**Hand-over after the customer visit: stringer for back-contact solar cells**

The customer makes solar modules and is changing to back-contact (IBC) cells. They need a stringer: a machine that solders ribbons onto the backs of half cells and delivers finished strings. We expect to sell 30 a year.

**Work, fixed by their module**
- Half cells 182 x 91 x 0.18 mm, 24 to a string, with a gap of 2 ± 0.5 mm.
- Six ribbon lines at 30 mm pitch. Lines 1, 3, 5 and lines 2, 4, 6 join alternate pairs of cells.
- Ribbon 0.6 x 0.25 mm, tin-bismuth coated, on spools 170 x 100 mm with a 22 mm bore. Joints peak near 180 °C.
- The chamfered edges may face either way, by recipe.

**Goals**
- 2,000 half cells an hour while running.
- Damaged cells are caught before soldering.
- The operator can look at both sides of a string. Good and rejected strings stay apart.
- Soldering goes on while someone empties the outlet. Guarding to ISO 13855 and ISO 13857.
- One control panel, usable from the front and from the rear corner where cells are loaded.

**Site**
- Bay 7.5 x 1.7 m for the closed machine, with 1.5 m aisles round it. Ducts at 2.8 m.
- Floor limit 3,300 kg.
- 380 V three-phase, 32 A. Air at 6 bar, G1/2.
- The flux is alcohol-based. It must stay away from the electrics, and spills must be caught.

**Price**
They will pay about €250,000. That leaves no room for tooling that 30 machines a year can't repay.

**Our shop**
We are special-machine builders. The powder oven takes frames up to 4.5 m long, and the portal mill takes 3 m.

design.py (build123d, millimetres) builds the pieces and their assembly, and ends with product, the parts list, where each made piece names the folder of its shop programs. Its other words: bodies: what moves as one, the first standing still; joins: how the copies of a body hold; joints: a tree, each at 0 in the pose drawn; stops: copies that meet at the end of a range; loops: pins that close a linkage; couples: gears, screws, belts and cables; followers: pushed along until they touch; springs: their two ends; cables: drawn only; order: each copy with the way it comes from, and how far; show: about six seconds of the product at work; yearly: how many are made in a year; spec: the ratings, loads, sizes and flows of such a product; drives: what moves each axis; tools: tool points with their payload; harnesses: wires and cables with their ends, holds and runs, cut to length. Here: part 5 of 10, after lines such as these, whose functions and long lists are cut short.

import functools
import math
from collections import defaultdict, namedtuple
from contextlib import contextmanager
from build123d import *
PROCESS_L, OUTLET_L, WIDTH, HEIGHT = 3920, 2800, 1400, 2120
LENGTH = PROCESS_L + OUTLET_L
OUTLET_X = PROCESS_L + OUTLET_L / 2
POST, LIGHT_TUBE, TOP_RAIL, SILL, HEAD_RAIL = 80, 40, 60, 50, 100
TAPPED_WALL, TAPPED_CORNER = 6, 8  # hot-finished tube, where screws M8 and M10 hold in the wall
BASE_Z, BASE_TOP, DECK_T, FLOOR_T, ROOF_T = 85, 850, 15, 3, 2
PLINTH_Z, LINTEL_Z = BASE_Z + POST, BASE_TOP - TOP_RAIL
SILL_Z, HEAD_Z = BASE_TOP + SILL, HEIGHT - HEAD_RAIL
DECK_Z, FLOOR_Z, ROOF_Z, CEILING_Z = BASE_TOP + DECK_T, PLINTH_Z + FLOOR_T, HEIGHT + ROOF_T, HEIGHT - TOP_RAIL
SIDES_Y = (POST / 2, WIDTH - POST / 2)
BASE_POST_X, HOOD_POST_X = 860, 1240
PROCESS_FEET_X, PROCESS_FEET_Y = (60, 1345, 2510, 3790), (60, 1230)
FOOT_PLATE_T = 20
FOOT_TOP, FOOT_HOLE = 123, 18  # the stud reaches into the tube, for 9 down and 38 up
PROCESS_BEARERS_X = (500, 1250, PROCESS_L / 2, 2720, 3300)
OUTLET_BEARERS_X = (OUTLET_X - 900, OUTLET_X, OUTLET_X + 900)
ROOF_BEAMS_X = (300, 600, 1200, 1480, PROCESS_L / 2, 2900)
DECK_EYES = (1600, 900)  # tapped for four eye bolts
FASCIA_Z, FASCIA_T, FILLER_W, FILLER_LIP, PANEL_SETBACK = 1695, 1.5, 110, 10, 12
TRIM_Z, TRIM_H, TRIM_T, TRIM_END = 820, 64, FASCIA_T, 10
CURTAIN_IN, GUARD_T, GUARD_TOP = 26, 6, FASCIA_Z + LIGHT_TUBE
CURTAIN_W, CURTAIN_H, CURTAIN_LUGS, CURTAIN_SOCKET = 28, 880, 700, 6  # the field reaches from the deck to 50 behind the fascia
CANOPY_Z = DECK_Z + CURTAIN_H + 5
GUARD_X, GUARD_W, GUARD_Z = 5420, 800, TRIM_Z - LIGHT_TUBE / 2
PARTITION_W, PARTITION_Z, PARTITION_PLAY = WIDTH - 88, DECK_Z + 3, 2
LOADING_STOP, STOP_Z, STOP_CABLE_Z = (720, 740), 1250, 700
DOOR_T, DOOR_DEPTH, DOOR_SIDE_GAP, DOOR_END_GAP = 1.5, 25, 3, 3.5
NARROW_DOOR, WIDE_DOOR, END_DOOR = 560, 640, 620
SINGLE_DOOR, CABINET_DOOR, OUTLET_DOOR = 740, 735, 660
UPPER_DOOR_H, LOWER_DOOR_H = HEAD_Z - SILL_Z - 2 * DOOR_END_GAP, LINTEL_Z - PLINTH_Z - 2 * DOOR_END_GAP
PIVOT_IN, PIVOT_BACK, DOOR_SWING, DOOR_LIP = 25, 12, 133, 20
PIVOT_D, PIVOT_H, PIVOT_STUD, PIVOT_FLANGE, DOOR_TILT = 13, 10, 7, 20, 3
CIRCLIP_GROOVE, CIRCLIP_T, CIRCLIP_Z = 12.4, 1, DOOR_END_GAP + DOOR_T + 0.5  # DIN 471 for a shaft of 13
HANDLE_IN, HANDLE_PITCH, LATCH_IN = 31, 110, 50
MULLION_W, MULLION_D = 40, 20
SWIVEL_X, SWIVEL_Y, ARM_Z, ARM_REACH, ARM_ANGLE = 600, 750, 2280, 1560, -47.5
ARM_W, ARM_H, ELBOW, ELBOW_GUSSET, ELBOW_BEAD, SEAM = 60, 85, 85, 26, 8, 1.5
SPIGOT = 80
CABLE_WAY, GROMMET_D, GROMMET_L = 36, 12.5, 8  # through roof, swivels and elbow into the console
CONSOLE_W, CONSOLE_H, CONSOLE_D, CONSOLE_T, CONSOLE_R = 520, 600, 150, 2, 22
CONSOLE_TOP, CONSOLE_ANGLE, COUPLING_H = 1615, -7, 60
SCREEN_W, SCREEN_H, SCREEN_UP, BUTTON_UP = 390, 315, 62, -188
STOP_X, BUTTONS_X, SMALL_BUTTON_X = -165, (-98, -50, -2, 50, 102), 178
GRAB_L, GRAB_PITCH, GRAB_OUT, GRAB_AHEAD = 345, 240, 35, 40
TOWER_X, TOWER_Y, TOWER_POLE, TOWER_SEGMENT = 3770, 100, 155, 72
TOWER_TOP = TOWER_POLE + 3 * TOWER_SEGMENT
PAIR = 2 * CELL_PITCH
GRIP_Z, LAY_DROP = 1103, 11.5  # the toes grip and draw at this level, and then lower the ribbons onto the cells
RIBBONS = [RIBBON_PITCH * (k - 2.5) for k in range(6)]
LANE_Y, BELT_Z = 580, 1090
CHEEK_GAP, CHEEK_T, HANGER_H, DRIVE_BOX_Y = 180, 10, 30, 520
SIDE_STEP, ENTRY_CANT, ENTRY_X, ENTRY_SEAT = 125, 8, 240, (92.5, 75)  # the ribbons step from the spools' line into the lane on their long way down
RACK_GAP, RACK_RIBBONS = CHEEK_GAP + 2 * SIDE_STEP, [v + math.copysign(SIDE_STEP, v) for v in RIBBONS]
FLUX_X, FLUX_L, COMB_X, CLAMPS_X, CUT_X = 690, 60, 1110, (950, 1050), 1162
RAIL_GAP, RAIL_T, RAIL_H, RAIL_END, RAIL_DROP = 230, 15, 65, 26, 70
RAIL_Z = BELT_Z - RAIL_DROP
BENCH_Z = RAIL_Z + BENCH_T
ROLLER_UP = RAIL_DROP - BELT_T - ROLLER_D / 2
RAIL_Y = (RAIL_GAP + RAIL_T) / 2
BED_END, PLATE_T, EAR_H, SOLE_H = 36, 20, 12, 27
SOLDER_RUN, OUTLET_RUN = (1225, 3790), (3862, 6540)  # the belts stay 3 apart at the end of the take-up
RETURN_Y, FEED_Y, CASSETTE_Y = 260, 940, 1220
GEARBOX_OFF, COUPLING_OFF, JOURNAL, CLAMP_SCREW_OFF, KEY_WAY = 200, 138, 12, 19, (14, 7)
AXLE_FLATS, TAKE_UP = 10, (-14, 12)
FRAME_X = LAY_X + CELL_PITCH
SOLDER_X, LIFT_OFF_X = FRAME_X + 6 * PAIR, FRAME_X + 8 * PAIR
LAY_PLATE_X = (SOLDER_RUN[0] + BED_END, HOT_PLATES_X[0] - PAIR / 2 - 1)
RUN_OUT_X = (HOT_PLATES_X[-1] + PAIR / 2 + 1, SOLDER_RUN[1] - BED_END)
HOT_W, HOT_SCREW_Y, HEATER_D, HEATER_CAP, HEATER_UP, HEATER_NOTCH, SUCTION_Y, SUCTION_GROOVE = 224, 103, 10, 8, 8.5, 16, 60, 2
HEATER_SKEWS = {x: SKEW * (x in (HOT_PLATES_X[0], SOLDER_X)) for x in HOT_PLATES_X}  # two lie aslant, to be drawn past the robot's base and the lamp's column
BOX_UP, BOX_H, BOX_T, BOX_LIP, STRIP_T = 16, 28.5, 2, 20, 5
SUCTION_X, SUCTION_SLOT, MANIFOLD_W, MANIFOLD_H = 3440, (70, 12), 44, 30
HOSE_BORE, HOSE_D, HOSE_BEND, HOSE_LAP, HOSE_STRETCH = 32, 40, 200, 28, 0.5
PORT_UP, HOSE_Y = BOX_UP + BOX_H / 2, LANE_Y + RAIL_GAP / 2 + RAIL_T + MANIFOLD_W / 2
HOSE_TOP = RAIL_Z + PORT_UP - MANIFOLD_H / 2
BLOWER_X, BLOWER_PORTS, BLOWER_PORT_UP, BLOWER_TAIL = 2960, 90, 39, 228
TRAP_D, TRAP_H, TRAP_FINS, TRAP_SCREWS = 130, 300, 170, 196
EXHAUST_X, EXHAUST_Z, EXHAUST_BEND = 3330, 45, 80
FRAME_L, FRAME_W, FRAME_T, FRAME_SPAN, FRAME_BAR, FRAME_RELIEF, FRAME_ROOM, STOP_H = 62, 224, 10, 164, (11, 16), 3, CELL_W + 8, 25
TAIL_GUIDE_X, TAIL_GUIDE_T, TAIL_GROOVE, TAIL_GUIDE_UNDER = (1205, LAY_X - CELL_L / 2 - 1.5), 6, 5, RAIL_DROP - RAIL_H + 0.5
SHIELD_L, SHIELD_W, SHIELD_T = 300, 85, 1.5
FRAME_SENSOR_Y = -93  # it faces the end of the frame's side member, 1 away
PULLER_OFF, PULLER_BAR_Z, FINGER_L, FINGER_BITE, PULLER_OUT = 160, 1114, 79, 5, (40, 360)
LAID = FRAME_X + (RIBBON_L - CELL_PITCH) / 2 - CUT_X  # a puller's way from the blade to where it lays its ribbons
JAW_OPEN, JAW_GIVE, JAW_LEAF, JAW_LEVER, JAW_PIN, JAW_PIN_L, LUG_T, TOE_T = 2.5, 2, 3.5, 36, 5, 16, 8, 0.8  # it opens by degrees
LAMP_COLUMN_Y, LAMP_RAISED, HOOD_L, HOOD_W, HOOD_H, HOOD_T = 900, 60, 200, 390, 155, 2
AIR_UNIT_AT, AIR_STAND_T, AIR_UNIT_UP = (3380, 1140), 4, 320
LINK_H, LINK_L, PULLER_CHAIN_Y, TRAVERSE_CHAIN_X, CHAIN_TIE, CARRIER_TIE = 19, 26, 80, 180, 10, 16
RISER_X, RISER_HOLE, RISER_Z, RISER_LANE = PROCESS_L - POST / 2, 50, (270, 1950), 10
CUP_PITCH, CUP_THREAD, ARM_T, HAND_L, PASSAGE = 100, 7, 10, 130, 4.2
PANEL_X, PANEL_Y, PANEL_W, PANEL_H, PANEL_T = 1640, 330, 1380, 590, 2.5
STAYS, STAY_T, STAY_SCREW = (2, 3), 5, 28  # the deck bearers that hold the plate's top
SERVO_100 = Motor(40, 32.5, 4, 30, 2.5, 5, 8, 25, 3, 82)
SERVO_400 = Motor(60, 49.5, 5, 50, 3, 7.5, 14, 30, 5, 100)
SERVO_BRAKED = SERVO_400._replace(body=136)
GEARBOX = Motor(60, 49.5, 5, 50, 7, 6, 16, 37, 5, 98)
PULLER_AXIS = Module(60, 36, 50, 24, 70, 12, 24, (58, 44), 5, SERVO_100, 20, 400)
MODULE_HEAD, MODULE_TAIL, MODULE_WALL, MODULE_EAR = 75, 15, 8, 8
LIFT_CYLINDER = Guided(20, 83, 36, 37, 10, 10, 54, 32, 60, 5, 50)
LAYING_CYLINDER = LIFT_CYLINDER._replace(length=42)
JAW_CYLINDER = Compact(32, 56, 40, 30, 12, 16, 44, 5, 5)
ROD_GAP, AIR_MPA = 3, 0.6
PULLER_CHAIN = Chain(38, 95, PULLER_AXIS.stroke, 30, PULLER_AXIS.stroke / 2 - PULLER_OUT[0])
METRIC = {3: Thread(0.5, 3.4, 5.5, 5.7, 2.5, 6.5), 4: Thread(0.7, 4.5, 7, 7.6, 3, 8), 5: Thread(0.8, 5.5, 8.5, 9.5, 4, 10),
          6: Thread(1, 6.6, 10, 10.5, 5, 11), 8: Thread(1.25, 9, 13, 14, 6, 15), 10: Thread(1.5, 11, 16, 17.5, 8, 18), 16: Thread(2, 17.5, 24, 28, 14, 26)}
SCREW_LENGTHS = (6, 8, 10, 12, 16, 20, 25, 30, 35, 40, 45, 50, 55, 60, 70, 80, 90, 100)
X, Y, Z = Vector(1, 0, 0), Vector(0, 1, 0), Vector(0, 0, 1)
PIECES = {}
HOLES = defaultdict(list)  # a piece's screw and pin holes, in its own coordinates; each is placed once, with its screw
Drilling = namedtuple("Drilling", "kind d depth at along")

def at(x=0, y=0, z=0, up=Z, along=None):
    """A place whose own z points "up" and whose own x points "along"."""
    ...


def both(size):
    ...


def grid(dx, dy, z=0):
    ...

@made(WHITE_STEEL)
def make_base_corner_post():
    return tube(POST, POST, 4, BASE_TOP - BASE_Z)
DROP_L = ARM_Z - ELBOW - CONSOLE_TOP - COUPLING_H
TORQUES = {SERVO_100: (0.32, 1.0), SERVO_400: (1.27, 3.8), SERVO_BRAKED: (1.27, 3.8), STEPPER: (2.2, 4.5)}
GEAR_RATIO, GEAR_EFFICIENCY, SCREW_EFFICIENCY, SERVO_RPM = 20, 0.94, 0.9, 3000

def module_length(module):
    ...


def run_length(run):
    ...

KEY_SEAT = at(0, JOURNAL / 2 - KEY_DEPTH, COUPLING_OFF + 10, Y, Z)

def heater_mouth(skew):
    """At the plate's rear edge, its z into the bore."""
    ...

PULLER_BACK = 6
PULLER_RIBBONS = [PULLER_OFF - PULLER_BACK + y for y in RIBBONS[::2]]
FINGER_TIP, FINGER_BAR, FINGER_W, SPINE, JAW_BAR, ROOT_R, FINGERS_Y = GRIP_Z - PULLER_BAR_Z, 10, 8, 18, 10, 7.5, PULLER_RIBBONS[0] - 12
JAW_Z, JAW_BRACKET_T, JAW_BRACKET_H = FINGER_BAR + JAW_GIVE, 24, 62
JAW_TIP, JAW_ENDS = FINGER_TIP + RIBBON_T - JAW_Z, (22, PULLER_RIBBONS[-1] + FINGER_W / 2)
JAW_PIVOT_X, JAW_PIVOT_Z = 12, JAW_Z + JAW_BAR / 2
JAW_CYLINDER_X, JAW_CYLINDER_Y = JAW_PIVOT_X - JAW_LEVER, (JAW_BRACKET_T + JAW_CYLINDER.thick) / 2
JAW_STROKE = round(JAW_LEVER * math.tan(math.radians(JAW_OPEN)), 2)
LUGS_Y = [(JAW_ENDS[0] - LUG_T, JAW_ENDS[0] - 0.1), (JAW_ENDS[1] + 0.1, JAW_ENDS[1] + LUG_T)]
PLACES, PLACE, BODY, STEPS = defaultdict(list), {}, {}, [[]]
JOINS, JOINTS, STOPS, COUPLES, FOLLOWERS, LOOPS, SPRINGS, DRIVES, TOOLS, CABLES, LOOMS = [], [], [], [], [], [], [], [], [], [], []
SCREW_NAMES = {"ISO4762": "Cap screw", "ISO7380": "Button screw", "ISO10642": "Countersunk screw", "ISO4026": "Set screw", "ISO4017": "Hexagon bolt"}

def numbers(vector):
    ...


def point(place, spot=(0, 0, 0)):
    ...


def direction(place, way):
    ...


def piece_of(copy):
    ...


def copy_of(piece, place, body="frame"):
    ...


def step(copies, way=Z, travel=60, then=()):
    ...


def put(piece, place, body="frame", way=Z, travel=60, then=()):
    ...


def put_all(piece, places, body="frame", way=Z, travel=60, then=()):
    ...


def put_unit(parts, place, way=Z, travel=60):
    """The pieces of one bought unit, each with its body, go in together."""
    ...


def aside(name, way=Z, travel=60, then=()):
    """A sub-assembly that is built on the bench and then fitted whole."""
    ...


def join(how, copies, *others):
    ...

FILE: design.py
def drill(copy, kind, d, seat, start, depth, pitch=None):
    """A hole in the copy's piece, down the seat's own -z from "start" below it."""
    mouth = PLACE[copy].inverse() * seat * Pos(0, 0, -start)
    hole = Drilling(kind, d, round(depth, 2), point(mouth), numbers(direction(mouth, -Z)))
    from_behind = hole._replace(at=point(mouth, (0, 0, -depth)), along=numbers(direction(mouth, Z)))
    if not {hole, from_behind} & set(HOLES[piece_of(copy)]):
        HOLES[piece_of(copy)].append(hole)
        if kind == "tap":
            PIECES[piece_of(copy)].setdefault("threads", []).append({"male": False, "d": d, "pitch": pitch or METRIC[d].pitch, "from": hole.at, "to": point(mouth, (0, 0, -depth))})


def screw_piece(standard, d, length):
    name = f"{SCREW_NAMES[standard]} M{d}x{length}"
    PIECES[name] = {"bought": f"{standard} M{d}x{length}"}
    return name


def fasten(clamped, base, d, grip, spots, out=Z, sink=0, wall=None, standard="ISO4762", frame=None, then=(), piece=None):
    """Screws through "grip" of the clamped copies into the base. The spots lie on the face where they enter, in the first clamped
    copy's coordinates or in "frame"; "out" points away from that face; "sink" is a counterbore; "wall" a base that is tapped through.
    The tip comes a pitch out of a thin wall, so that all of its thread bears. Screws and set screws go in with medium thread locker."""
    clamped, size = [clamped] if isinstance(clamped, str) else clamped, METRIC[d]
    seats = [(frame or PLACE[clamped[0]]) * at(*spot, out) for spot in spots]
    reach = wall + size.pitch if wall and wall < d - size.pitch else min(wall or 1.5 * d, 1.5 * d, 12)
    length = next(n for n in SCREW_LENGTHS if n >= grip - sink + reach)
    for seat in seats:
        for copy in clamped:
            drill(copy, "clear", size.clear, seat, 0, grip)
        if sink:
            drill(clamped[0], "counterbore", size.counterbore, seat, 0, sink)
        if standard == "ISO10642":
            drill(clamped[0], "countersink", 2.24 * d, seat, 0, 0.62 * d)
        drill(base, "tap", d, seat, grip, wall or length + sink - grip + 2 * size.pitch)
    return put_all(piece or screw_piece(standard, d, length), [seat * Pos(0, 0, -sink) for seat in seats], BODY[base], direction(seats[0], Z), length + sink, then)


def set_screw(hub, d, length, spot, out, sink=0):
    """A set screw that enters the hub at the spot and bears on the shaft."""
    seat = PLACE[hub] * at(*spot, out)
    drill(hub, "tap", d, seat, 0, sink + length + 1.5)
    put(screw_piece("ISO4026", d, length), seat * Pos(0, 0, -sink), BODY[hub], direction(seat, Z), length + sink)


def screw_in(piece, host, seat, depth, travel=25, then=()):
    """A piece with a male thread, in a hole tapped for it down the seat's own -z."""
    thread = PIECES[piece]["threads"][0]
    drill(host, "tap", thread["d"], seat, 0, depth, thread["pitch"])
    return put(piece, seat, BODY[host], direction(seat, Z), travel, then)


def joint(name, kind, on, place, axis=Z, limits=None, **more):
    """The body of this name moves on another, along or about an axis of the place."""
    JOINTS.append({"name": name, "type": kind, "on": on, "moves": name, "at": point(place), "axis": numbers(direction(place, axis)), **({"range": list(limits)} if limits else {}), **more})


def drive(name, by, rated, peak, speed, brake=False):
    DRIVES.append({"joint": name, "by": list(by), "rated": round(rated, 1), "peak": round(peak, 1), "speed": speed, "brake": brake})


def along_x(x, y, z):
    return at(x, y, z, X, Y)


def along_y(x, z):
    return at(x, POST, z, Y, -X)


def opposite(place, middle_x):
    """The place, and its twin half a turn about the middle of a section."""
    return [place, Pos(2 * middle_x, WIDTH) * Rot(Z=180) * place]


def face(side, middle, z):
    """A place on one of the machine's four outer faces, its y pointing inward."""
    return {"front": at(middle, 0, z), "rear": at(middle, WIDTH, z, Z, -X), "end": at(0, middle, z, Z, -Y), "far end": at(LENGTH, middle, z, Z, Y)}[side]


# Where the leaves of each door pair meet
CABINET_PAIRS = [BASE_POST_X + POST / 2 + k * CABINET_DOOR for k in (1, 3)]
OUTLET_PAIRS = [OUTLET_X - OUTLET_DOOR, OUTLET_X + OUTLET_DOOR]
WINDOW_PAIRS = [("Narrow", NARROW_DOOR, POST + NARROW_DOOR)] + [("Wide", WIDE_DOOR, HOOD_POST_X + POST / 2 + k * WIDE_DOOR) for k in (1, 3)]
MULLION = Pos(0, DOOR_DEPTH + MULLION_D / 2)


def weld_ring(posts, long_piece, end_pieces, x0, length, inset, z):
    """Two long and two end rails between four posts; gives front, rear, left and right."""
    middle = x0 + length / 2
    rails = put_all(long_piece, opposite(along_x(x0 + POST, inset, z), middle)) + [put(piece, place) for piece, place in zip(end_pieces, opposite(along_y(x0 + inset, z), middle))]
    for rail, ends in zip(rails, ((0, 2), (1, 3), (0, 1), (2, 3))):
        join("weld", rail, *(posts[k] for k in ends))
    return rails


def weld_base(kind, post_pieces, x0, length, floor_bearers, deck_bearers, pairs, end):
    """One base frame, MIG welded in a jig; gives its posts, bottom rails, floor bearers and top rails."""
    corners = [at(x, y, BASE_Z) for x in (x0 + POST / 2, x0 + length - POST / 2) for y in SIDES_Y]
    posts = step([copy_of(piece, corner * Rot(Z=turn)) for piece, corner, turn in zip(post_pieces, corners, (0, -90, 90, 180))])
    hand = 1 if end == "end" else -1
    bottom = weld_ring(posts, f"{kind} bottom rail", ["Bottom end rail", f"{kind} bottom tie"][::hand], x0, length, POST / 2, BASE_Z + POST / 2)
    bearers = put_all("Floor bearer", [along_y(x, BASE_Z + POST / 2) for x in floor_bearers])
    join("weld", bearers, *bottom[:2])
    join("weld", put(f"{kind} floor", at(x0 + length / 2, WIDTH / 2, PLINTH_Z)), *bearers, *bottom[2:])
    uprights = {2: [put("Door mullion", face(end, WIDTH / 2, PLINTH_Z) * MULLION)]} if kind == "Process" else {}
    for k, side in enumerate(("front", "rear")):
        uprights[k] = put_all("Door mullion", [face(side, x, PLINTH_Z) * MULLION for x in pairs]) if kind == "Process" or side == "front" else []
        uprights[k].append(put("Inner post", face(side, sum(pairs) / 2, PLINTH_Z) * Pos(0, POST - LIGHT_TUBE / 2)))
        if kind == "Process":
            uprights[k].append(put("Base middle post", at(BASE_POST_X, SIDES_Y[k], PLINTH_Z)))
    if kind == "Process":
        uprights[0].append(put("Door mullion", face("front", BASE_POST_X - (POST + MULLION_W) / 2, PLINTH_Z) * MULLION))
    top = weld_ring(posts, f"{kind} top rail", ["Top end rail", f"{kind} top tie"][::hand], x0, length, POST / 2, BASE_TOP - TOP_RAIL / 2)
    for k, standing in uprights.items():
        join("weld", standing, bottom[k], top[k])
    join("weld", put_all("Deck bearer", [along_y(x, BASE_TOP - TOP_RAIL / 2) for x in deck_bearers]), *top[:2])
    return posts, bottom, bearers, top


def fit_feet(feet):
    """feet: x, y and the member that stands on each."""
    plates = put_all("Foot plate", [at(x, y, BASE_Z - FOOT_PLATE_T) for x, y, _ in feet], way=-Z)
    for foot_plate, (x, y, member) in zip(plates, feet):
        join("weld", foot_plate, member)
        drill(foot_plate, "tap", 16, at(x, y, BASE_Z), 0, FOOT_PLATE_T)
        if "post" not in member:
            drill(member, "clear", FOOT_HOLE, at(x, y, BASE_Z, -Z), 0, 4)
    put_all("Levelling foot", [at(x, y) for x, y, _ in feet], way=-Z, travel=POST)


def weld_panel(piece, side, middle, *rails):
    place = face(side, middle, (PLINTH_Z + LINTEL_Z) / 2)
    join("weld", put(piece, place, way=direction(place, -Y)), *rails)


def fit_bases():
    with aside("process base"):
        corner_posts = ("Base corner post", "Base corner post", "Base riser post", "Supply post")
        posts, bottom, bearers, top = weld_base("Process", corner_posts, 0, PROCESS_L, PROCESS_FEET_X[1:], PROCESS_BEARERS_X, CABINET_PAIRS, "end")
        weld_panel("Loader back panel", "rear", POST + SINGLE_DOOR / 2, bottom[1], top[1])
        join("weld", put("Air unit stand", at(*AIR_UNIT_AT, FLOOR_Z), way=Y, travel=400), "Process floor-1")
        for k in STAYS:
            join("weld", put("Panel stay", at(PROCESS_BEARERS_X[k - 1] + POST / 2, PANEL_Y + 40, FLOOR_Z + PANEL_H, Z, Y), way=Z, travel=200), f"Deck bearer-{k}")
        front_row, rear_row = [posts[0], *[bottom[0]] * 3], [bottom[2], *bearers]
        fit_feet([(x, y, member) for y, row in zip(PROCESS_FEET_Y, (front_row, rear_row)) for x, member in zip(PROCESS_FEET_X, row)])
    with aside("outlet frame", X):
        corner_posts = ("Outlet post", "Outlet post", "Outlet stop post", "Outlet post")
        far_posts, far_bottom, _, far_top = weld_base("Outlet", corner_posts, PROCESS_L, OUTLET_L, [OUTLET_X], OUTLET_BEARERS_X, OUTLET_PAIRS, "far end")
        weld_panel("Outlet back panel", "rear", OUTLET_X, far_bottom[1], far_top[1])
        weld_panel("Outlet end panel", "far end", WIDTH / 2, far_bottom[3], far_top[3])
        lower, upper = (weld_ring(far_posts, "Long canopy rail", [near, "End canopy rail"], PROCESS_L, OUTLET_L, LIGHT_TUBE / 2, z)
                        for near, z in (("End canopy rail", CANOPY_Z + LIGHT_TUBE / 2), ("Canopy tie", HEIGHT - LIGHT_TUBE / 2)))
        for k, side, piece, middle in ((0, "front", "Long fascia", OUTLET_X), (1, "rear", "Long fascia", OUTLET_X), (3, "far end", "End fascia", WIDTH / 2)):
            place = face(side, middle, (FASCIA_Z + HEIGHT) / 2) * at(up=-Y)
            join("weld", put(piece, place, way=direction(place, Z)), lower[k], upper[k])
        for k, side in enumerate(("front", "rear")):
            for post, dx in zip(far_posts[k::2], both(OUTLET_L - 2 * POST - FILLER_W)):
                place = face(side, OUTLET_X + dx, DECK_Z + 1)
                join("weld", put("Post filler", place, way=direction(place, -Y)), post)
        fit_feet([(*point(PLACE[post])[:2], post) for post in far_posts])
    for near, far, z in ((bottom[3], far_bottom[2], BASE_Z + POST / 2), (top[3], far_top[2], BASE_TOP - TOP_RAIL / 2)):
        fasten(far, near, 10, POST, [(PROCESS_L + POST, WIDTH / 2 + dy, z) for dy in both(1100)], X, sink=POST - TAPPED_WALL, wall=TAPPED_WALL, frame=at())  # the heads bear on the far wall


def fit_decks():
    for piece, end in (("Loading deck", -1), ("Soldering deck", 1)):
        deck = put(piece, at(PROCESS_L / 2, WIDTH / 2, BASE_TOP))
        for k, y in enumerate(both(WIDTH - 120)):
            fasten(deck, f"Process top rail-{k + 1}", 8, DECK_T, [(end * x, y, DECK_T) for x in (100, 1780)], sink=9, wall=TAPPED_WALL)
    deck = put("Outlet deck", at(OUTLET_X, WIDTH / 2, BASE_TOP), way=-Y, travel=WIDTH)
    for k, y in enumerate(both(WIDTH - 120)):
        fasten(deck, f"Outlet top rail-{k + 1}", 8, DECK_T, [(x, y, DECK_T) for x in (-1120, 0, 1120)], sink=9, wall=TAPPED_WALL)
    for middle in (PROCESS_L / 4, 0.75 * PROCESS_L, OUTLET_X):
        for x, y, _ in grid(*DECK_EYES):
            drill(deck_under(middle), "tap", 10, at(middle + x, WIDTH / 2 + y, DECK_Z), 0, DECK_T)


def fit_hood():
    with aside("hood", Z, 900):
        corners = [at(x, y, BASE_TOP) for x in (POST / 2, RISER_X) for y in SIDES_Y]
        posts = step([copy_of(f"Hood {kind} post", corner) for kind, corner in zip(("corner", "corner", "riser", "corner"), corners)])
        sills = weld_ring(posts, "Long sill", ["End sill"] * 2, 0, PROCESS_L, LIGHT_TUBE / 2, BASE_TOP + SILL / 2)
        middles = put_all("Hood middle post", [at(HOOD_POST_X, y, SILL_Z) for y in (LIGHT_TUBE / 2, WIDTH - LIGHT_TUBE / 2)])
        heads = weld_ring(posts, "Long head rail", ["End head rail", "Head tie"], 0, PROCESS_L, POST / 2, HEIGHT - HEAD_RAIL / 2)
        for middle, sill, head in zip(middles, sills, heads):
            join("weld", middle, sill, head)
        join("weld", put_all("Roof beam", [along_y(x, HEIGHT - TOP_RAIL / 2) for x in ROOF_BEAMS_X]), *heads[:2])
    for k, sill in enumerate(sills[:2]):
        fasten(sill, f"Process top rail-{k + 1}", 8, SILL, [(2, SILL / 2, PROCESS_L / 2 - POST + dx) for dx in both(3400)], Y, sink=SILL - 3, wall=TAPPED_WALL)
    spots = [(PROCESS_L + LIGHT_TUBE, WIDTH / 2 + dy, HEIGHT - LIGHT_TUBE / 2) for dy in both(1100)]
    fasten("Canopy tie-1", heads[3], 6, LIGHT_TUBE, spots, X, sink=LIGHT_TUBE - 2, wall=3, frame=at())  # the heads bear on the tie's far wall


def pivot_seats(leaf, opening, height):
    """Where the pivots stand on the rails, the lower one first; each z points to the door."""
    ends = (-1, 1) if direction(leaf, Z).Z > 0 else (1, -1)
    return [leaf * at(PIVOT_IN - opening / 2, PIVOT_BACK, end * (height / 2 + DOOR_END_GAP), -end * Z) for end in ends]


def hang_door(name, door, seats, rail, wall, **holding):
    """The door that was just brought is set, leaning outward, on its foot pivot and stood up. The top pivot passes its flange into the rail above."""
    place, (foot, head) = PLACE[door], seats
    out = direction(place, -Y)
    STEPS[-1][-1]["turn"] = {"at": numbers(foot.position + out * PIVOT_FLANGE / 2 + Z * DOOR_END_GAP), "axis": numbers(Z.cross(out)), "angle": DOOR_TILT}
    for seat in seats:
        drill(door, "clear", PIVOT_D + 0.5, seat * Rot(X=180), DOOR_END_GAP, DOOR_T)
    screw_in("Door pivot", rail, head, wall, 14, [-out * 20 - Z * 250, direction(place, X) * 70, -out * 90])
    joint(name, "hinge", "frame", at(*(foot.position + head.position) / 2), direction(place, -Z), (0, DOOR_SWING), **holding)  # it swings freely by hand; a latch or magnet keeps it shut


def leaves(place, opening):
    return [place * Rot(Y=turn) * Pos(-opening / 2, 0) for turn in (0, 180)]


def fit_window_pair(kind, opening, place, rails, **first):
    switch = put("Door switch", place * at(0, DOOR_DEPTH + 12.5, (HEAD_Z - SILL_Z) / 2, -Z), way=-Z)
    fasten(switch, rails[1], 4, 25, [(x, 0, 25) for x in both(80)], wall=3)
    for leaf in leaves(place, opening):
        name = f"window door {len(PLACES['Door handle']) + 1}"
        seats = pivot_seats(leaf, opening, UPPER_DOOR_H)
        foot = screw_in("Guard door foot pivot", rails[0], seats[0], 3, then=[direction(leaf, -Y) * 60])
        with aside(name, Z, PIVOT_H, [direction(leaf, -Y) * 60]):
            door = put(f"{kind} window door", leaf, name)
            join("glue", put(f"{kind} pane", leaf * at(0, DOOR_T, 0, Y), name, direction(leaf, Y)), door)  # on structural glazing tape 1 thick, which takes up the pane's growth and is not drawn
            handle = put("Door handle", leaf * Pos(opening / 2 - HANDLE_IN, 0), name, direction(leaf, -Y))
            fasten(door, handle, 5, DOOR_T, [(opening / 2 - HANDLE_IN, DOOR_T, z) for z in both(HANDLE_PITCH)], Y, standard="ISO7380")
        hang_door(name, door, seats, rails[1], 3, **first)
        clip = at(*point(seats[0], (0, 0, CIRCLIP_Z)), Z, direction(leaf, X))
        join("snap", put("Door circlip", clip, then=[direction(leaf, X) * 70 + direction(leaf, Y) * 20, Z * 500, direction(leaf, Y) * 90]), foot)
        STOPS.append({"joint": name, "at": 0, "between": [door, switch]})


def fit_lower_door(piece, opening, leaf, rails):
    number = len(PLACES["Latch housing"]) + 1
    name, latch, out = f"lower door {number}", f"latch {number}", direction(leaf, -Y)
    lock = leaf * Pos(opening / 2 - LATCH_IN, 0)
    seats = pivot_seats(leaf, opening, LOWER_DOOR_H)
    screw_in("Door foot pivot", rails[0], seats[0], 4, then=[out * 60])
    door = put(piece, leaf, name, Z, PIVOT_H, [out * 60])
    hang_door(name, door, seats, rails[1], TAPPED_WALL, after={latch: 90})
    housing, cam = put("Latch housing", lock, name, out), put("Latch cam", lock, latch, -out, 120)
    join("clamp", housing, door)
    joint(latch, "hinge", name, lock, Y, (0, 90), holds_by=[housing, cam])
    if piece == "Fan door":
        join("snap", put("Filter fan", at(*point(leaf)), name, out, 100), door)


def fit_window_doors():
    upper_z = (SILL_Z + HEAD_Z) / 2
    for k, side in enumerate(("front", "rear"), 1):
        for kind, opening, x in WINDOW_PAIRS:
            console_aside = {"after": {"pendant": -85}} if side == "front" and x < PROCESS_L / 2 else {}
            fit_window_pair(kind, opening, face(side, x, upper_z), (f"Long sill-{k}", f"Long head rail-{k}"), **console_aside)
    fit_window_pair("End", END_DOOR, face("end", WIDTH / 2, upper_z), ("End sill-1", "End head rail-1"))


def fit_lower_doors():
    lower_z = (PLINTH_Z + LINTEL_Z) / 2
    fit_lower_door("Single door", SINGLE_DOOR, leaves(face("front", POST + SINGLE_DOOR, lower_z), SINGLE_DOOR)[0], ("Process bottom rail-1", "Process top rail-1"))
    for k, side in enumerate(("front", "rear"), 1):
        for x, piece in zip(CABINET_PAIRS, ("Fan door" if side == "front" else "Cabinet door", "Cabinet door")):
            for leaf in leaves(face(side, x, lower_z), CABINET_DOOR):
                fit_lower_door(piece, CABINET_DOOR, leaf, (f"Process bottom rail-{k}", f"Process top rail-{k}"))
    for x in OUTLET_PAIRS:
        for leaf in leaves(face("front", x, lower_z), OUTLET_DOOR):
            fit_lower_door("Outlet door", OUTLET_DOOR, leaf, ("Outlet bottom rail-1", "Outlet top rail-1"))
    for leaf in leaves(face("end", WIDTH / 2, lower_z), END_DOOR):
        fit_lower_door("End door", END_DOOR, leaf, ("Bottom end rail-1", "Top end rail-1"))


def fit_covers():
    for piece, x, rail, reach, wall in (("Loading roof", PROCESS_L / 4, "Long head rail", 850, 3), ("Soldering roof", 0.75 * PROCESS_L, "Long head rail", 850, 3), ("Outlet roof", OUTLET_X, "Long canopy rail", 1200, 2)):
        roof = put(piece, at(x, WIDTH / 2, HEIGHT))
        for k, y in enumerate(both(WIDTH - LIGHT_TUBE), len(PLACES[rail]) - 1):
            fasten(roof, f"{rail}-{k}", 4, ROOF_T, [(dx, y, ROOF_T) for dx in (-reach, 0, reach)], wall=wall, standard="ISO7380")
    fan = put("Fume fan", at(SOLDER_X, LAMP_COLUMN_Y, ROOF_Z))  # takes a 150 mm duct
    fasten(fan, "Soldering roof-1", 4, 5, [(x, 0, 5) for x in both(170)], wall=ROOF_T)
    pole = put("Tower pole", at(TOWER_X, TOWER_Y, ROOF_Z))
    fasten(pole, "Soldering roof-1", 4, 6, [(x, 0, 6) for x in both(54)], wall=ROOF_T)
    *_, cap = (put(f"{colour} lamp", PLACE[pole], travel=TOWER_TOP - TOWER_POLE) for colour in ("Green", "Yellow", "Red"))
    fasten(cap, pole, 4, 5, [(0, 0, TOWER_TOP + 5)], standard="ISO7380")
    strips = [("End trim", "end", WIDTH / 2, "Top end rail-1"), ("End trim", "far end", WIDTH / 2, "Top end rail-2")]
    for k, side in enumerate(("front", "rear"), 1):
        strips += [("Process trim", side, (PROCESS_L + TRIM_END - 1) / 2, f"Process top rail-{k}"), ("Outlet trim", side, OUTLET_X - (TRIM_END - 1) / 2, f"Outlet top rail-{k}")]
    for piece, side, middle, rail in strips:
        place = face(side, middle, TRIM_Z) * at(up=-Y)
        join("glue", put(piece, place, way=direction(place, Z)), rail)


def fit_light_curtains():
    z, inset, posts = DECK_Z + CURTAIN_H / 2, CURTAIN_IN, ("Outlet post-1", "Outlet post-2", "Outlet stop post-1", "Outlet post-3")
    bars = [(0, PROCESS_L + POST, inset, X, Y), (1, PROCESS_L + POST, WIDTH - inset, X, -Y), (2, LENGTH - POST, inset, -X, Y), (3, LENGTH - POST, WIDTH - inset, -X, -Y),
            (2, LENGTH - inset, POST, Y, -X), (3, LENGTH - inset, WIDTH - POST, -Y, -X)]
    for post, x, y, looks, inward in bars:
        bar = put("Light curtain", at(x, y, z, looks, inward), way=looks, travel=450, then=[inward * 30, Z * 1300])
        fasten(bar, posts[post], 6, 3, [(CURTAIN_W, v, 3) for v in both(CURTAIN_LUGS)], wall=4, then=[looks * 300])


def fit_partition():
    pane = put("Zone partition", at(PROCESS_L - POST - GUARD_T / 2, WIDTH / 2, PARTITION_Z), way=-X, travel=3, then=[Z * 240, -Y * WIDTH])
    join("glue", pane, "Hood riser post-1", "Hood corner post-3")  # on structural glazing tape, like the doors' panes


def fit_column_guard():
    pane = put("Column guard", at(GUARD_X, WIDTH + FASCIA_T, (GUARD_Z + GUARD_TOP) / 2, Y, -X), way=Y)
    join("glue", pane, "Outlet trim-2", "Long fascia-2")


def fit_loading_stop():
    """Under the loading doors and clear of their swing."""
    seat = at(LOADING_STOP[0], WIDTH, LOADING_STOP[1], Y)
    drill("Loader back panel-1", "clear", 22.5, seat, 0, DOOR_T)
    put_unit({"Stop button collar": "frame", "Stop button head": "frame"}, seat, Y)
    put("Button nut", seat * Pos(0, 0, -DOOR_T), way=-Y, travel=120, then=[Z * 200])


def fit_unloading_stop():
    seat = along_x(LENGTH, POST / 2, STOP_Z)
    drill("Outlet stop post-1", "tap", 22, seat, 0, 4, 1)
    put_unit({"Stop button collar": "frame", "Stop button head": "frame"}, seat, X)


def fit_pendant():
    foot_place = at(SWIVEL_X, SWIVEL_Y, ROOF_Z)
    arm = at(SWIVEL_X, SWIVEL_Y, ARM_Z) * Rot(Z=ARM_ANGLE)
    outward, hang = direction(arm, X), arm * Pos(ARM_REACH, 0, CONSOLE_TOP - ARM_Z)
    console = at(*point(hang)[:2], CONSOLE_TOP - CONSOLE_H / 2) * Rot(Z=CONSOLE_ANGLE)
    foot, head = step([copy_of("Swivel foot", foot_place), copy_of("Swivel head", arm, "pendant")])
    fasten([foot, "Loading roof-1"], "Roof beam-2", 8, 12 + ROOF_T, grid(50, 124, 12), wall=TAPPED_WALL)
    for copy, depth in (("Loading roof-1", ROOF_T), ("Roof beam-2", ROOF_T + TOP_RAIL)):
        drill(copy, "clear", CABLE_WAY, foot_place, 0, depth)
    boom = put("Arm tube", arm * along_x(ELBOW, 0, 0), "pendant", outward, SPIGOT + 20)
    fasten(boom, head, 8, 5, [(0, ARM_H / 2, SPIGOT / 2)], Y, standard="ISO7380")
    elbow = put("Arm elbow", arm * Pos(ARM_REACH, 0) * Rot(Z=180), "pendant", outward, SPIGOT + 20)
    fasten(boom, elbow, 8, 5, [(0, ARM_H / 2, ARM_REACH - 2 * ELBOW - SPIGOT / 2)], Y, standard="ISO7380")
    drop = put("Drop tube", hang * Pos(0, 0, COUPLING_H), "pendant", -Z, SPIGOT + 20)
    spigot_wall = (ARM_W - 10 - CABLE_WAY) / 2  # tapped right through; the tips end flush with the cable way
    fasten(drop, elbow, 8, 5, [(0, ARM_W / 2, DROP_L - SPIGOT / 2)], Y, wall=spigot_wall, standard="ISO7380")
    collar, flange = step([copy_of("Coupling collar", hang, "pendant"), copy_of("Coupling flange", console * Pos(0, 0, CONSOLE_H / 2), "console")], -Z, SPIGOT + 20)
    fasten(drop, collar, 8, 5, [(0, ARM_W / 2, SPIGOT / 2)], Y, wall=spigot_wall, standard="ISO7380")
    front, back = (console * at(0, side * (CONSOLE_D / 2 - CONSOLE_T), 0, side * Y) for side in (-1, 1))
    forward, outside = direction(front, Z), front * Pos(0, 0, CONSOLE_T)
    with aside("console case", -Z):
        shell = put("Console shell", console, "console")
        bottom = put("Console bottom", console, "console", -Z)
        join("weld", bottom, shell)
        panel, rim = put("Console face", front, "console", forward), put("Console rim", back, "console", -forward)
        join("weld", [panel, rim], shell, bottom)
    fasten(shell, flange, 6, CONSOLE_T, grid(70, 70, CONSOLE_H / 2 - CONSOLE_T), -Z, wall=11.8)
    for side in (-1, 1):
        y = 25 - CONSOLE_D / 2
        bar = put("Grab bar", console * at(side * CONSOLE_W / 2, y, 0, side * X, -Y), "console", direction(console, side * X))
        fasten(shell, bar, 6, CONSOLE_T, [(side * (CONSOLE_W / 2 - CONSOLE_T), y, z) for z in both(GRAB_PITCH)], -side * X)
    join("glue", put("Console bezel", outside, "console", forward), panel)
    screen = put("Touch panel", outside * Pos(0, SCREEN_UP), "console", forward)
    fasten(panel, screen, 3, CONSOLE_T, [(x, y + SCREEN_UP, 0) for x, y, _ in grid(SCREEN_W - 9, SCREEN_H - 9)], -Z, wall=7)
    put("Power button", outside * Pos(SMALL_BUTTON_X, BUTTON_UP), "console", forward)
    put_unit({"Stop button collar": "console", "Stop button head": "console"}, outside * Pos(STOP_X, BUTTON_UP), forward)
    put_all("Push button", [outside * Pos(x, BUTTON_UP) for x in BUTTONS_X], "console", forward)
    put_all("Button nut", [front * Pos(x, BUTTON_UP) for x in (STOP_X, *BUTTONS_X)], "console", -forward, CONSOLE_D + 20)
    put("Small button nut", front * Pos(SMALL_BUTTON_X, BUTTON_UP), "console", -forward, CONSOLE_D + 20)
    joint("pendant", "hinge", "frame", arm, Z, (-175, 5), holds_by=[foot, head])
    joint("console", "hinge", "pendant", hang, Z, (-90, 90), holds_by=[collar, flange])


def close_console():
    rim = "Console rim-1"
    cover = put("Console back", PLACE[rim] * Pos(0, 0, CONSOLE_T), "console", direction(PLACE[rim], Z))
    fasten(cover, rim, 4, CONSOLE_T, grid(CONSOLE_W - 48, CONSOLE_H - 120, CONSOLE_T), wall=CONSOLE_T, standard="ISO7380")


def deck_under(x):
    return "Loading deck-1" if x < PROCESS_L / 2 else "Soldering deck-1" if x < PROCESS_L else "Outlet deck-1"


def bolt_down(copy, grip, spots, d=8, **more):
    fasten(copy, deck_under(PLACE[copy].position.X), d, grip, spots, wall=DECK_T, **more)


def fit_motor(kind, motor, place, base, rotor, wall=None):
    case, shaft = put_unit({f"{kind} case": BODY[base], f"{kind} shaft": rotor}, place, direction(place, -Z), 45)
    spots = grid(motor.bolts, motor.bolts, -motor.flange)
    fasten(case, base, motor.screw, motor.flange, spots[::3] if motor is SERVO_100 else spots, -Z, wall=wall)
    return case, shaft


def fit_geared_servo(name, place, base, wall):
    """A servo that is bought with its planetary gearbox, whose shaft belongs to the body of this name."""
    rotor, back = f"{name} motor", place * Pos(0, 0, -GEARBOX.body)
    housing, shaft, *servo = step([copy_of("Gearbox housing", place, "frame"), copy_of("Gearbox shaft", place, name),
                                   copy_of("Geared servo case", back, "frame"), copy_of("Geared servo shaft", back, rotor)], direction(place, -Z), 45, ())
    for spot in grid(GEARBOX.bolts, GEARBOX.bolts, -GEARBOX.flange):
        fasten(housing, base, GEARBOX.screw, GEARBOX.flange, [spot], -Z, wall=wall)
    joint(rotor, "hinge", "frame", place)
    COUPLES.append({"follows": rotor, "drive": name, "ratio": GEAR_RATIO, "between": [servo[1], shaft], "unit": True})
    drive(name, servo, *(torque * GEAR_RATIO * GEAR_EFFICIENCY for torque in TORQUES[SERVO_400]), 6 * SERVO_RPM / GEAR_RATIO)
    return shaft


def fit_module(name, kind, module, place, base, out, wall=None, **more):
    """A ball screw axis with its servo, the carriage "out" from the motor's end; gives the carriage."""
    on, rotor, length = BODY[base], f"{name} screw", module_length(module)
    axis, table = place * along_x(0, 0, module.axis) * Rot(Z=90), place * Pos(MODULE_HEAD + module.carriage / 2 + out, 0, module.top)
    with aside(f"{name} module", direction(place, Z)):
        bed, carriage, screw = step([copy_of(f"{kind} module base", place, on), copy_of(f"{kind} module carriage", table, name), copy_of(f"{kind} module screw", axis, rotor)])
        servo = fit_motor({SERVO_100: "Small servo", SERVO_400: "Servo", SERVO_BRAKED: "Braked servo"}[module.motor], module.motor, axis, bed, rotor, wall=12)
        join("clamp", screw, servo[1])
    fasten(bed, base, module.bolt, MODULE_WALL, [(x, y, MODULE_WALL) for x in (40, length - 12) for y in both(module.width + 2 * MODULE_EAR)], wall=wall)
    joint(name, "slide", on, table, X, (-out, module.stroke - out), **more)
    joint(rotor, "hinge", on, axis)
    COUPLES.append({"follows": rotor, "drive": name, "ratio": -360 / module.lead, "between": [screw, carriage], "unit": True})
    thrusts = (torque * 2000 * math.pi / module.lead * SCREW_EFFICIENCY for torque in TORQUES[module.motor])
    drive(name, servo, *thrusts, SERVO_RPM / 60 * module.lead, module.motor is SERVO_BRAKED)
    return carriage


def screw_to_carriage(copy, carriage, module, grip, d=None):
    fasten(copy, carriage, d or module.bolt, grip, grid(*module.holes, grip), frame=PLACE[carriage])


def air_drive(name, by, size):
    push = AIR_MPA * math.pi * size.bore ** 2 / 4
    drive(name, by, 0.75 * push, push, 300)


def put_cylinder(name, kind, guided, place, on, spare=0, out=0, **more):
    """A guided cylinder, drawn so far "out", which meets its work with stroke to "spare"; gives its body, its slide and the place of its plate's face."""
    body, slide = step([copy_of(f"{kind} cylinder body", place, on), copy_of(f"{kind} cylinder slide", place * Pos(0, 0, out), name)], direction(place, -Y))
    joint(name, "slide", on, place, Z, (-out, guided.stroke - spare - out), **more)
    air_drive(name, (body, slide), guided)
    return body, slide, place * Pos(0, 0, out + ROD_GAP + guided.plate)


def mount_cylinder(body, guided, base, wall=None, side=-1):
    fasten(body, base, guided.screw, guided.thick, [(x, side * guided.thick / 2, -(guided.length + guided.stroke) / 2) for x in both(guided.mounts)], side * Y, wall=wall)


def screw_to_slide(clamped, slide, guided, grip, sink=0):
    fasten(clamped, slide, guided.screw, grip, [(x, 0, ROD_GAP + guided.plate + grip) for x in both(guided.holes)], sink=sink, frame=PLACE[slide])


def fit_cups(holder, spots):
    """Suction cups under a holder, which is tapped for them unless it has its threads already."""
    seats = [PLACE[holder] * Pos(*spot) for spot in spots]
    for seat in seats if "threads" not in PIECES[piece_of(holder)] else ():
        drill(holder, "tap", 5, seat * Rot(X=180), 0, CUP_THREAD)
    return put_all("Suction cup", seats, BODY[holder], -Z, 8)


def fit_stands(xs, y):
    stands = put_all("Conveyor stand", [at(x, y, DECK_Z) for x in xs])
    for stand in stands:
        bolt_down(stand, SOLE_H, [(0, v, SOLE_H) for v in both(110)])
    return stands


def fit_heated_bed(origin):
    """The suction box with its plates; gives its two halves."""
    length, lips = run_length(SOLDER_RUN), BOX_UP + BOX_H
    boxes = [put(piece, origin * Pos(x, 0, BOX_UP)) for piece, x in (("Tail suction box", BED_END), ("Head suction box", length / 2))]
    for box, x, out in zip(boxes, (BED_END, length - BED_END), (-X, X)):
        join("weld", put("Suction box end", origin * at(x, 0, BOX_UP + (BOX_H + STRIP_T) / 2, out), way=out), box)
    middle = sum(SOLDER_RUN) / 2
    join("weld", put("Suction box web", at(middle, LANE_Y, RAIL_Z + BOX_UP + BOX_T)), *boxes)
    strip = put("Insulating strip", at(middle, LANE_Y, RAIL_Z + lips))
    plates = [("Laying plate", LAY_PLATE_X), ("Run out plate", RUN_OUT_X), *[("Skew hot plate" if skew else "Hot plate", [x + dx for dx in both(PAIR - 2)]) for x, skew in HEATER_SKEWS.items()]]
    for piece, span in plates:
        x = sum(span) / 2
        copy = put(piece, at(x, LANE_Y, RAIL_Z + lips + STRIP_T))
        fasten([copy, strip], boxes[x > middle], 4, PLATE_T + STRIP_T, [(20, y, PLATE_T) for y in both(2 * HOT_SCREW_Y)], sink=8, wall=BOX_T)
        for spot in grid(run_length(span) / 2, 2 * SUCTION_Y, PLATE_T):
            drill(copy, "clear", 5, PLACE[copy] * Pos(*spot), 0, PLATE_T)
            drill(strip, "clear", 8, PLACE[copy] * Pos(*spot), PLATE_T, STRIP_T)
        if x in HEATER_SKEWS:
            mouth, y = PLACE[copy] * heater_mouth(HEATER_SKEWS[x]), (SUCTION_Y + HOT_SCREW_Y) // 2
            put("Cartridge heater", mouth * Pos(0, 0, HEATER_CAP / 2 if HEATER_SKEWS[x] else 0), way=direction(mouth, -Z), travel=HOT_W + HEATER_CAP)
            set_screw(copy, 4, 6, (round(y * math.tan(math.radians(HEATER_SKEWS[x])), 1), y, PLATE_T), Z, sink=0.52)
    return boxes


def fit_drive_roller(name, place):
    """The roller with a bearing pressed on each journal; gives the two outer rings and the roller."""
    rings = []
    with aside(f"{name} roller", Y):
        roller = put("Drive roller", place, name)
        for side in (-1, 1):
            outer, inner = put_unit({"Bearing outer ring": "frame", "Bearing inner ring": name}, place * at(z=side * RAIL_GAP / 2, up=side * Z), side * Y)
            join("press", inner, roller)
            rings.append(outer)
    return *rings, roller


def fit_take_up(rail, axle):
    """A bolt through the rail's end draws the idler's axle along its slot, to tension and track the belt."""
    seat = PLACE[rail] * at(-RAIL_END, 0, ROLLER_UP, -X)
    drill(rail, "clear", METRIC[5].clear, seat, 0, RAIL_END + TAKE_UP[0] + 1)
    drill(axle, "tap", 5, seat, RAIL_END - JOURNAL / 2, JOURNAL)
    put(screw_piece("ISO4017", 5, 35), seat, way=-X, travel=40)


def fit_suction_line(rail):
    """The blower draws through trap, hose, manifold, rail and box, and on through the plates and the belt."""
    manifold = put("Suction manifold", at(SUCTION_X, HOSE_Y - MANIFOLD_W / 2, RAIL_Z + PORT_UP), way=Y)
    fasten([manifold, rail], "Head suction box-1", 4, MANIFOLD_W + RAIL_T, [(x, MANIFOLD_W, 0) for x in both(90)], Y, sink=22, wall=BOX_T)
    top, bottom = at(SUCTION_X, HOSE_Y, HOSE_TOP), at(SUCTION_X, HOSE_Y, FLOOR_Z + TRAP_H)
    deck_hole(HOSE_D + 10, SUCTION_X, HOSE_Y)
    hose, clips = copy_of("Suction hose", top), [copy_of("Hose clip", end * at(z=dz, along=Y)) for end, dz in zip((top, bottom), both(HOSE_LAP))]
    STEPS[-1] += [{"put": [hose], "in_place": "threaded"}, {"put": clips, "along": hose}]
    join("clamp", [*clips, manifold, "Flux trap-1"], hose)


def fit_exhaust(blower):
    tail = at(BLOWER_X + BLOWER_TAIL, HOSE_Y + BLOWER_PORTS, FLOOR_Z + BLOWER_PORT_UP, -X)
    hose, clip = copy_of("Exhaust hose", tail), copy_of("Hose clip", tail * at(z=-HOSE_LAP / 2, along=-Y))
    drill("Process floor-1", "clear", HOSE_D + 20, at(EXHAUST_X - 12, HOSE_Y + BLOWER_PORTS, FLOOR_Z), 0, FLOOR_T)
    STEPS[-1] += [{"put": [hose], "in_place": "threaded"}, {"put": [clip], "along": hose}]
    join("clamp", [clip, blower], hose)


def fit_tail_guide(rails):
    top = RAIL_Z + RAIL_H
    guide, grip = put("Tail guide", at(sum(TAIL_GUIDE_X) / 2, LANE_Y, top), travel=2, then=[X * 160]), TAIL_GUIDE_UNDER + TAIL_GUIDE_T
    for rail, y in zip(rails, both(2 * RAIL_Y)):
        fasten(guide, rail, 5, grip, [(-40, y, grip)], standard="ISO10642")


def fit_lead_shield(rail):
    shield = put("Lead shield", at(SOLDER_X, LANE_Y + (RAIL_GAP + SHIELD_W) / 2, RAIL_Z + RAIL_H), travel=20, then=[-X * SHIELD_L])
    fasten(shield, rail, 4, SHIELD_T, [(x, (RAIL_T - SHIELD_W) / 2, SHIELD_T) for x in both(SHIELD_L - 60)], standard="ISO7380")

def fit_frame_stop(rails):
    stop = put("Frame stop", at(FRAME_X - (FRAME_L + PLATE_T) / 2, RETURN_Y, RAIL_Z + RAIL_H))
    for rail, y in zip(rails, both(2 * RAIL_Y)):
        fasten(stop, rail, 5, STOP_H, [(0, y, STOP_H)], sink=8)
    screw_in("Distance sensor", stop, PLACE[stop] * at(-PLATE_T / 2, FRAME_SENSOR_Y, 15, -X), PLATE_T)


def fit_chain(piece, place, base):
    fasten(put(piece, place), base, 4, 2, [(x, 0, 2) for x in (11, 21)], standard="ISO7380")


def fit_conveyor(kind, run, y, z, feet_x, belts_y=(0,), way=Z, travel=60, height=RAIL_H):
    """Two rails, a bed and two rollers; the long belts have a servo-driven head roller, the short ones a drum motor."""
    name, idler, length, origin = f"{kind.lower()} belt", f"{kind.lower()} idler", run_length(run), at(run[0], y, z)
    tail, head = (origin * at(x, 0, ROLLER_UP, Y) for x in (0, length))
    geared, stands = kind in ("Soldering", "Outlet"), fit_stands(feet_x, y) if z > DECK_Z else [deck_under(x) for x in feet_x]
    with aside(f"{kind.lower()} conveyor", way, travel):
        starts = (0, length / 2 - BED_END) if geared else (0,)
        beds = fit_heated_bed(origin) if kind == "Soldering" else [put(f"{kind} bed", origin * Pos(x, 0)) for x in starts]
        join("weld", beds[1:], beds[0])
        bed_l = (length - 2 * BED_END) / len(beds)
        bed_z, rails = PORT_UP if kind == "Soldering" else RAIL_H - 15, []
        for side, piece in ((-1, f"{kind} rail"), (1, f"Rear {kind.lower()} rail" if geared else f"{kind} rail")):
            rails.append(put(piece, origin * Pos(0, side * RAIL_Y), way=side * Y))
            for bed, x in zip(beds, starts):
                spots = [(x + BED_END + dx, side * RAIL_T / 2, bed_z) for dx in ([bed_l - 100] if x > 0 else [100, bed_l - 100])]
                fasten(rails[-1], bed, 4, RAIL_T, spots, side * Y, wall=BOX_T, **({"sink": 6} if geared else {"standard": "ISO7380"}))
            if side < 0:
                unit = "Grooved idler" if kind == "Soldering" else "Idler"
                axle, follower = put_unit({f"{unit} axle": "frame", f"{unit} roller": idler}, tail, Y)
                *fixed, roller = fit_drive_roller(name, head) if geared else put_unit({"Drum motor axle": "frame", "Drum motor shell": name}, head, Y)
        belts = [copy_of(f"{kind} belt", origin * Pos(0, v)) for v in belts_y]
        STEPS[-1].append({"put": belts, "in_place": "wound"})  # laid round the rollers and spliced there; it runs with them, though listed with the frame
        for rail in rails:
            fit_take_up(rail, axle)
    for rail in rails:
        for x, stand in zip(feet_x, stands):
            fasten(rail, stand, 6, height, [(x - run[0], 0, height)], sink=height - 40)
    joint(name, "hinge", "frame", head)
    joint(idler, "hinge", "frame", tail)
    COUPLES.append({"follows": idler, "drive": name, "between": [follower, roller], "belt": belts[0]})
    if geared:
        for ring, rail in zip(fixed, rails):
            join("press", ring, rail)
        put("Roller key", head * KEY_SEAT, name, direction(head, Y), 10)
        coupling = put("Roller coupling", head * Pos(0, 0, COUPLING_OFF), name, Y)
        with aside(f"{name} drive", Y):
            stand = put("Gearbox stand", at(run[1], y + GEARBOX_OFF - PLATE_T / 2, DECK_Z))
            join("clamp", coupling, roller, fit_geared_servo(name, head * at(z=GEARBOX_OFF, up=-Z), stand, None))
            COUPLES[-1]["ratio"] *= -1
        bolt_down(stand, EAR_H, [(x, 0, EAR_H) for x in both(114)])
    else:
        drive(name, (*fixed, roller), 1.5, 3, 570)
    return rails, belts


def fit_gripper(label, side, root, slide):
    """Finger bar, rocking jaw and its cylinder on a puller's lift; gives the finger bar."""
    lift, jaw, rocker = (f"{label.lower()} puller {part}" for part in ("lift", "jaw", "rocker"))
    pivot = root * Pos(JAW_PIVOT_X, side * JAW_ENDS[0], JAW_PIVOT_Z)
    with aside(rocker):
        fingers = put(f"{label} finger bar", root, lift)
        bar = put(f"{label} jaw bar", pivot * Rot(Y=JAW_OPEN) * Pos(-JAW_PIVOT_X, -side * JAW_ENDS[0], -JAW_BAR / 2), rocker)
        for y, inward in ((LUGS_Y[0][0], side * Y), (LUGS_Y[1][1], -side * Y)):
            join("press", put("Jaw pin", root * at(JAW_PIVOT_X, side * y, JAW_PIVOT_Z, inward), lift, -inward, 20), fingers)
    bracket = put("Jaw bracket", root * Pos(0, 0, FINGER_BAR), lift)
    for x, top in zip(both(LAYING_CYLINDER.holes), (JAW_BRACKET_H, 10)):
        fasten([bracket, fingers], slide, LAYING_CYLINDER.screw, FINGER_BAR + top, [(x, 0, top)], sink=max(top - 32, 0))
    pin = root * at(JAW_CYLINDER_X, side * JAW_CYLINDER_Y, JAW_PIVOT_Z + JAW_STROKE, -Z, -X)
    cylinder = put_unit({"Jaw cylinder body": lift, "Jaw cylinder rod": jaw}, pin * Pos(0, 0, -JAW_CYLINDER.clevis), direction(PLACE[bar], -X), 80)
    mount_cylinder(cylinder[0], JAW_CYLINDER, bracket, JAW_BRACKET_T, side)
    joint(jaw, "slide", lift, pin, Z, (0, JAW_STROKE))  # the range ends where the jaw meets the ribbons; its leaves then give
    joint(rocker, "hinge", lift, pivot, -Y, (0, JAW_OPEN))
    LOOPS.append({"between": [rocker, jaw], "type": "slot", "at": point(pin), "axis": numbers(Y), "along": numbers(direction(PLACE[bar], X))})
    air_drive(jaw, cylinder, JAW_CYLINDER)
    return fingers


def fit_puller(side, out):
    """The front puller draws ribbons 1, 3 and 5; the rear one, its mirror image, the others. Each lowers its ribbons onto two cells,
    holds them until the frame stands on them, and returns lifted, over the other."""
    label, other = ("Front", "rear") if side > 0 else ("Rear", "front")
    name = f"{label.lower()} puller"
    lift, home, y = f"{name} lift", CUT_X - FINGER_BITE + FINGER_L, LANE_Y - side * PULLER_OFF
    carriage = fit_module(name, "Puller", PULLER_AXIS, at(home - MODULE_HEAD - PULLER_AXIS.carriage / 2, y, DECK_Z), deck_under(home), out, DECK_T,
                          after={f"{other} puller lift": LIFT_CYLINDER.stroke})
    root = at(home + out, y + side * PULLER_BACK, PULLER_BAR_Z)
    with aside(name, X, 100):
        upright = put("Puller upright", at(home + out, y, DECK_Z + PULLER_AXIS.top, Z, side * X), name)
        body, slide, _ = put_cylinder(lift, "Laying", LAYING_CYLINDER, root * at(0, 0, -LAYING_CYLINDER.plate - ROD_GAP - LAY_DROP, Z, -side * X), name, out=LAY_DROP,
                                      after={name: LAID - out, **({"rear puller": -run_length(PULLER_OUT)} if side > 0 else {})})
        mount_cylinder(body, LAYING_CYLINDER, upright, 12)
        fingers = fit_gripper(label, side, root, slide)
    outer, inner = ([(x, v, grip) for x in both(PULLER_AXIS.holes[0])] for v, grip in zip(both(PULLER_AXIS.holes[1]), (EAR_H, EAR_H + BOX_T)))
    fasten(upright, carriage, PULLER_AXIS.bolt, EAR_H, outer)
    fit_chain("Puller chain", at(home + PULLER_AXIS.stroke / 2 - side * PULLER_CHAIN.ahead, y + side * PULLER_CHAIN_Y, DECK_Z, Z, -side * X), deck_under(home))
    carrier = put("Chain carrier", PLACE[upright], name, X, 120)
    fasten([carrier, upright], carriage, PULLER_AXIS.bolt, EAR_H + BOX_T, inner)
    TOOLS.append({"on": fingers, "at": point(root, (-FINGER_L, side * PULLER_RIBBONS[1], FINGER_TIP)), "payload_kg": 0.1})


def fit_top_wheels(cheeks, x, z):  # the guide wheels turn freely on their shafts, though listed with the frame
    axis = at(x, LANE_Y, z, Y, -X)
    with aside(f"shaft {len(PLACES['Wheel shaft']) + 1}", -Z, 150):
        shaft = put("Wheel shaft", axis * Pos(0, 0, -RACK_GAP / 2))
        for v in sorted(RACK_RIBBONS, key=abs):
            put("Guide wheel", axis * Pos(0, 0, v), way=Y * math.copysign(1, v), travel=CHEEK_GAP)
    screw_shaft(cheeks, shaft)


def screw_shaft(cheeks, shaft):
    for cheek, z, out in zip(cheeks, (-CHEEK_T, RACK_GAP + CHEEK_T), (-Z, Z)):
        fasten(cheek, shaft, 5, CHEEK_T, [(0, 0, z)], out, frame=PLACE[shaft])


def entry_seat(side):
    """Where a stub stands on its cheek, its z toward the lane's middle."""
    return at(ENTRY_X, LANE_Y, BENCH_Z, Z, side * X) * Pos(0, *ENTRY_SEAT) * Rot(X=90 - ENTRY_CANT)


def entry_wheel(v):
    return entry_seat(math.copysign(1, v)) * Pos(0, 0, CHEEK_GAP / 2 - abs(v))


def fit_entry_wheels(bench, side):
    cheek = put("Entry cheek", at(ENTRY_X, LANE_Y, BENCH_Z, Z, side * X))
    fasten(cheek, bench, 5, EAR_H, [(0, y, EAR_H) for y in (67, 117)])
    with aside(f"entry wheels {len(PLACES['Entry cheek'])}", -X, 100):
        stub = put("Entry stub", entry_seat(side))
        for v in RIBBONS[3:]:
            put("Guide wheel", entry_wheel(side * v), way=direction(entry_seat(side), -Z), travel=CHEEK_GAP)
    fasten(cheek, stub, 5, CHEEK_T, [(0, 0, -CHEEK_T)], -Z, frame=PLACE[stub])
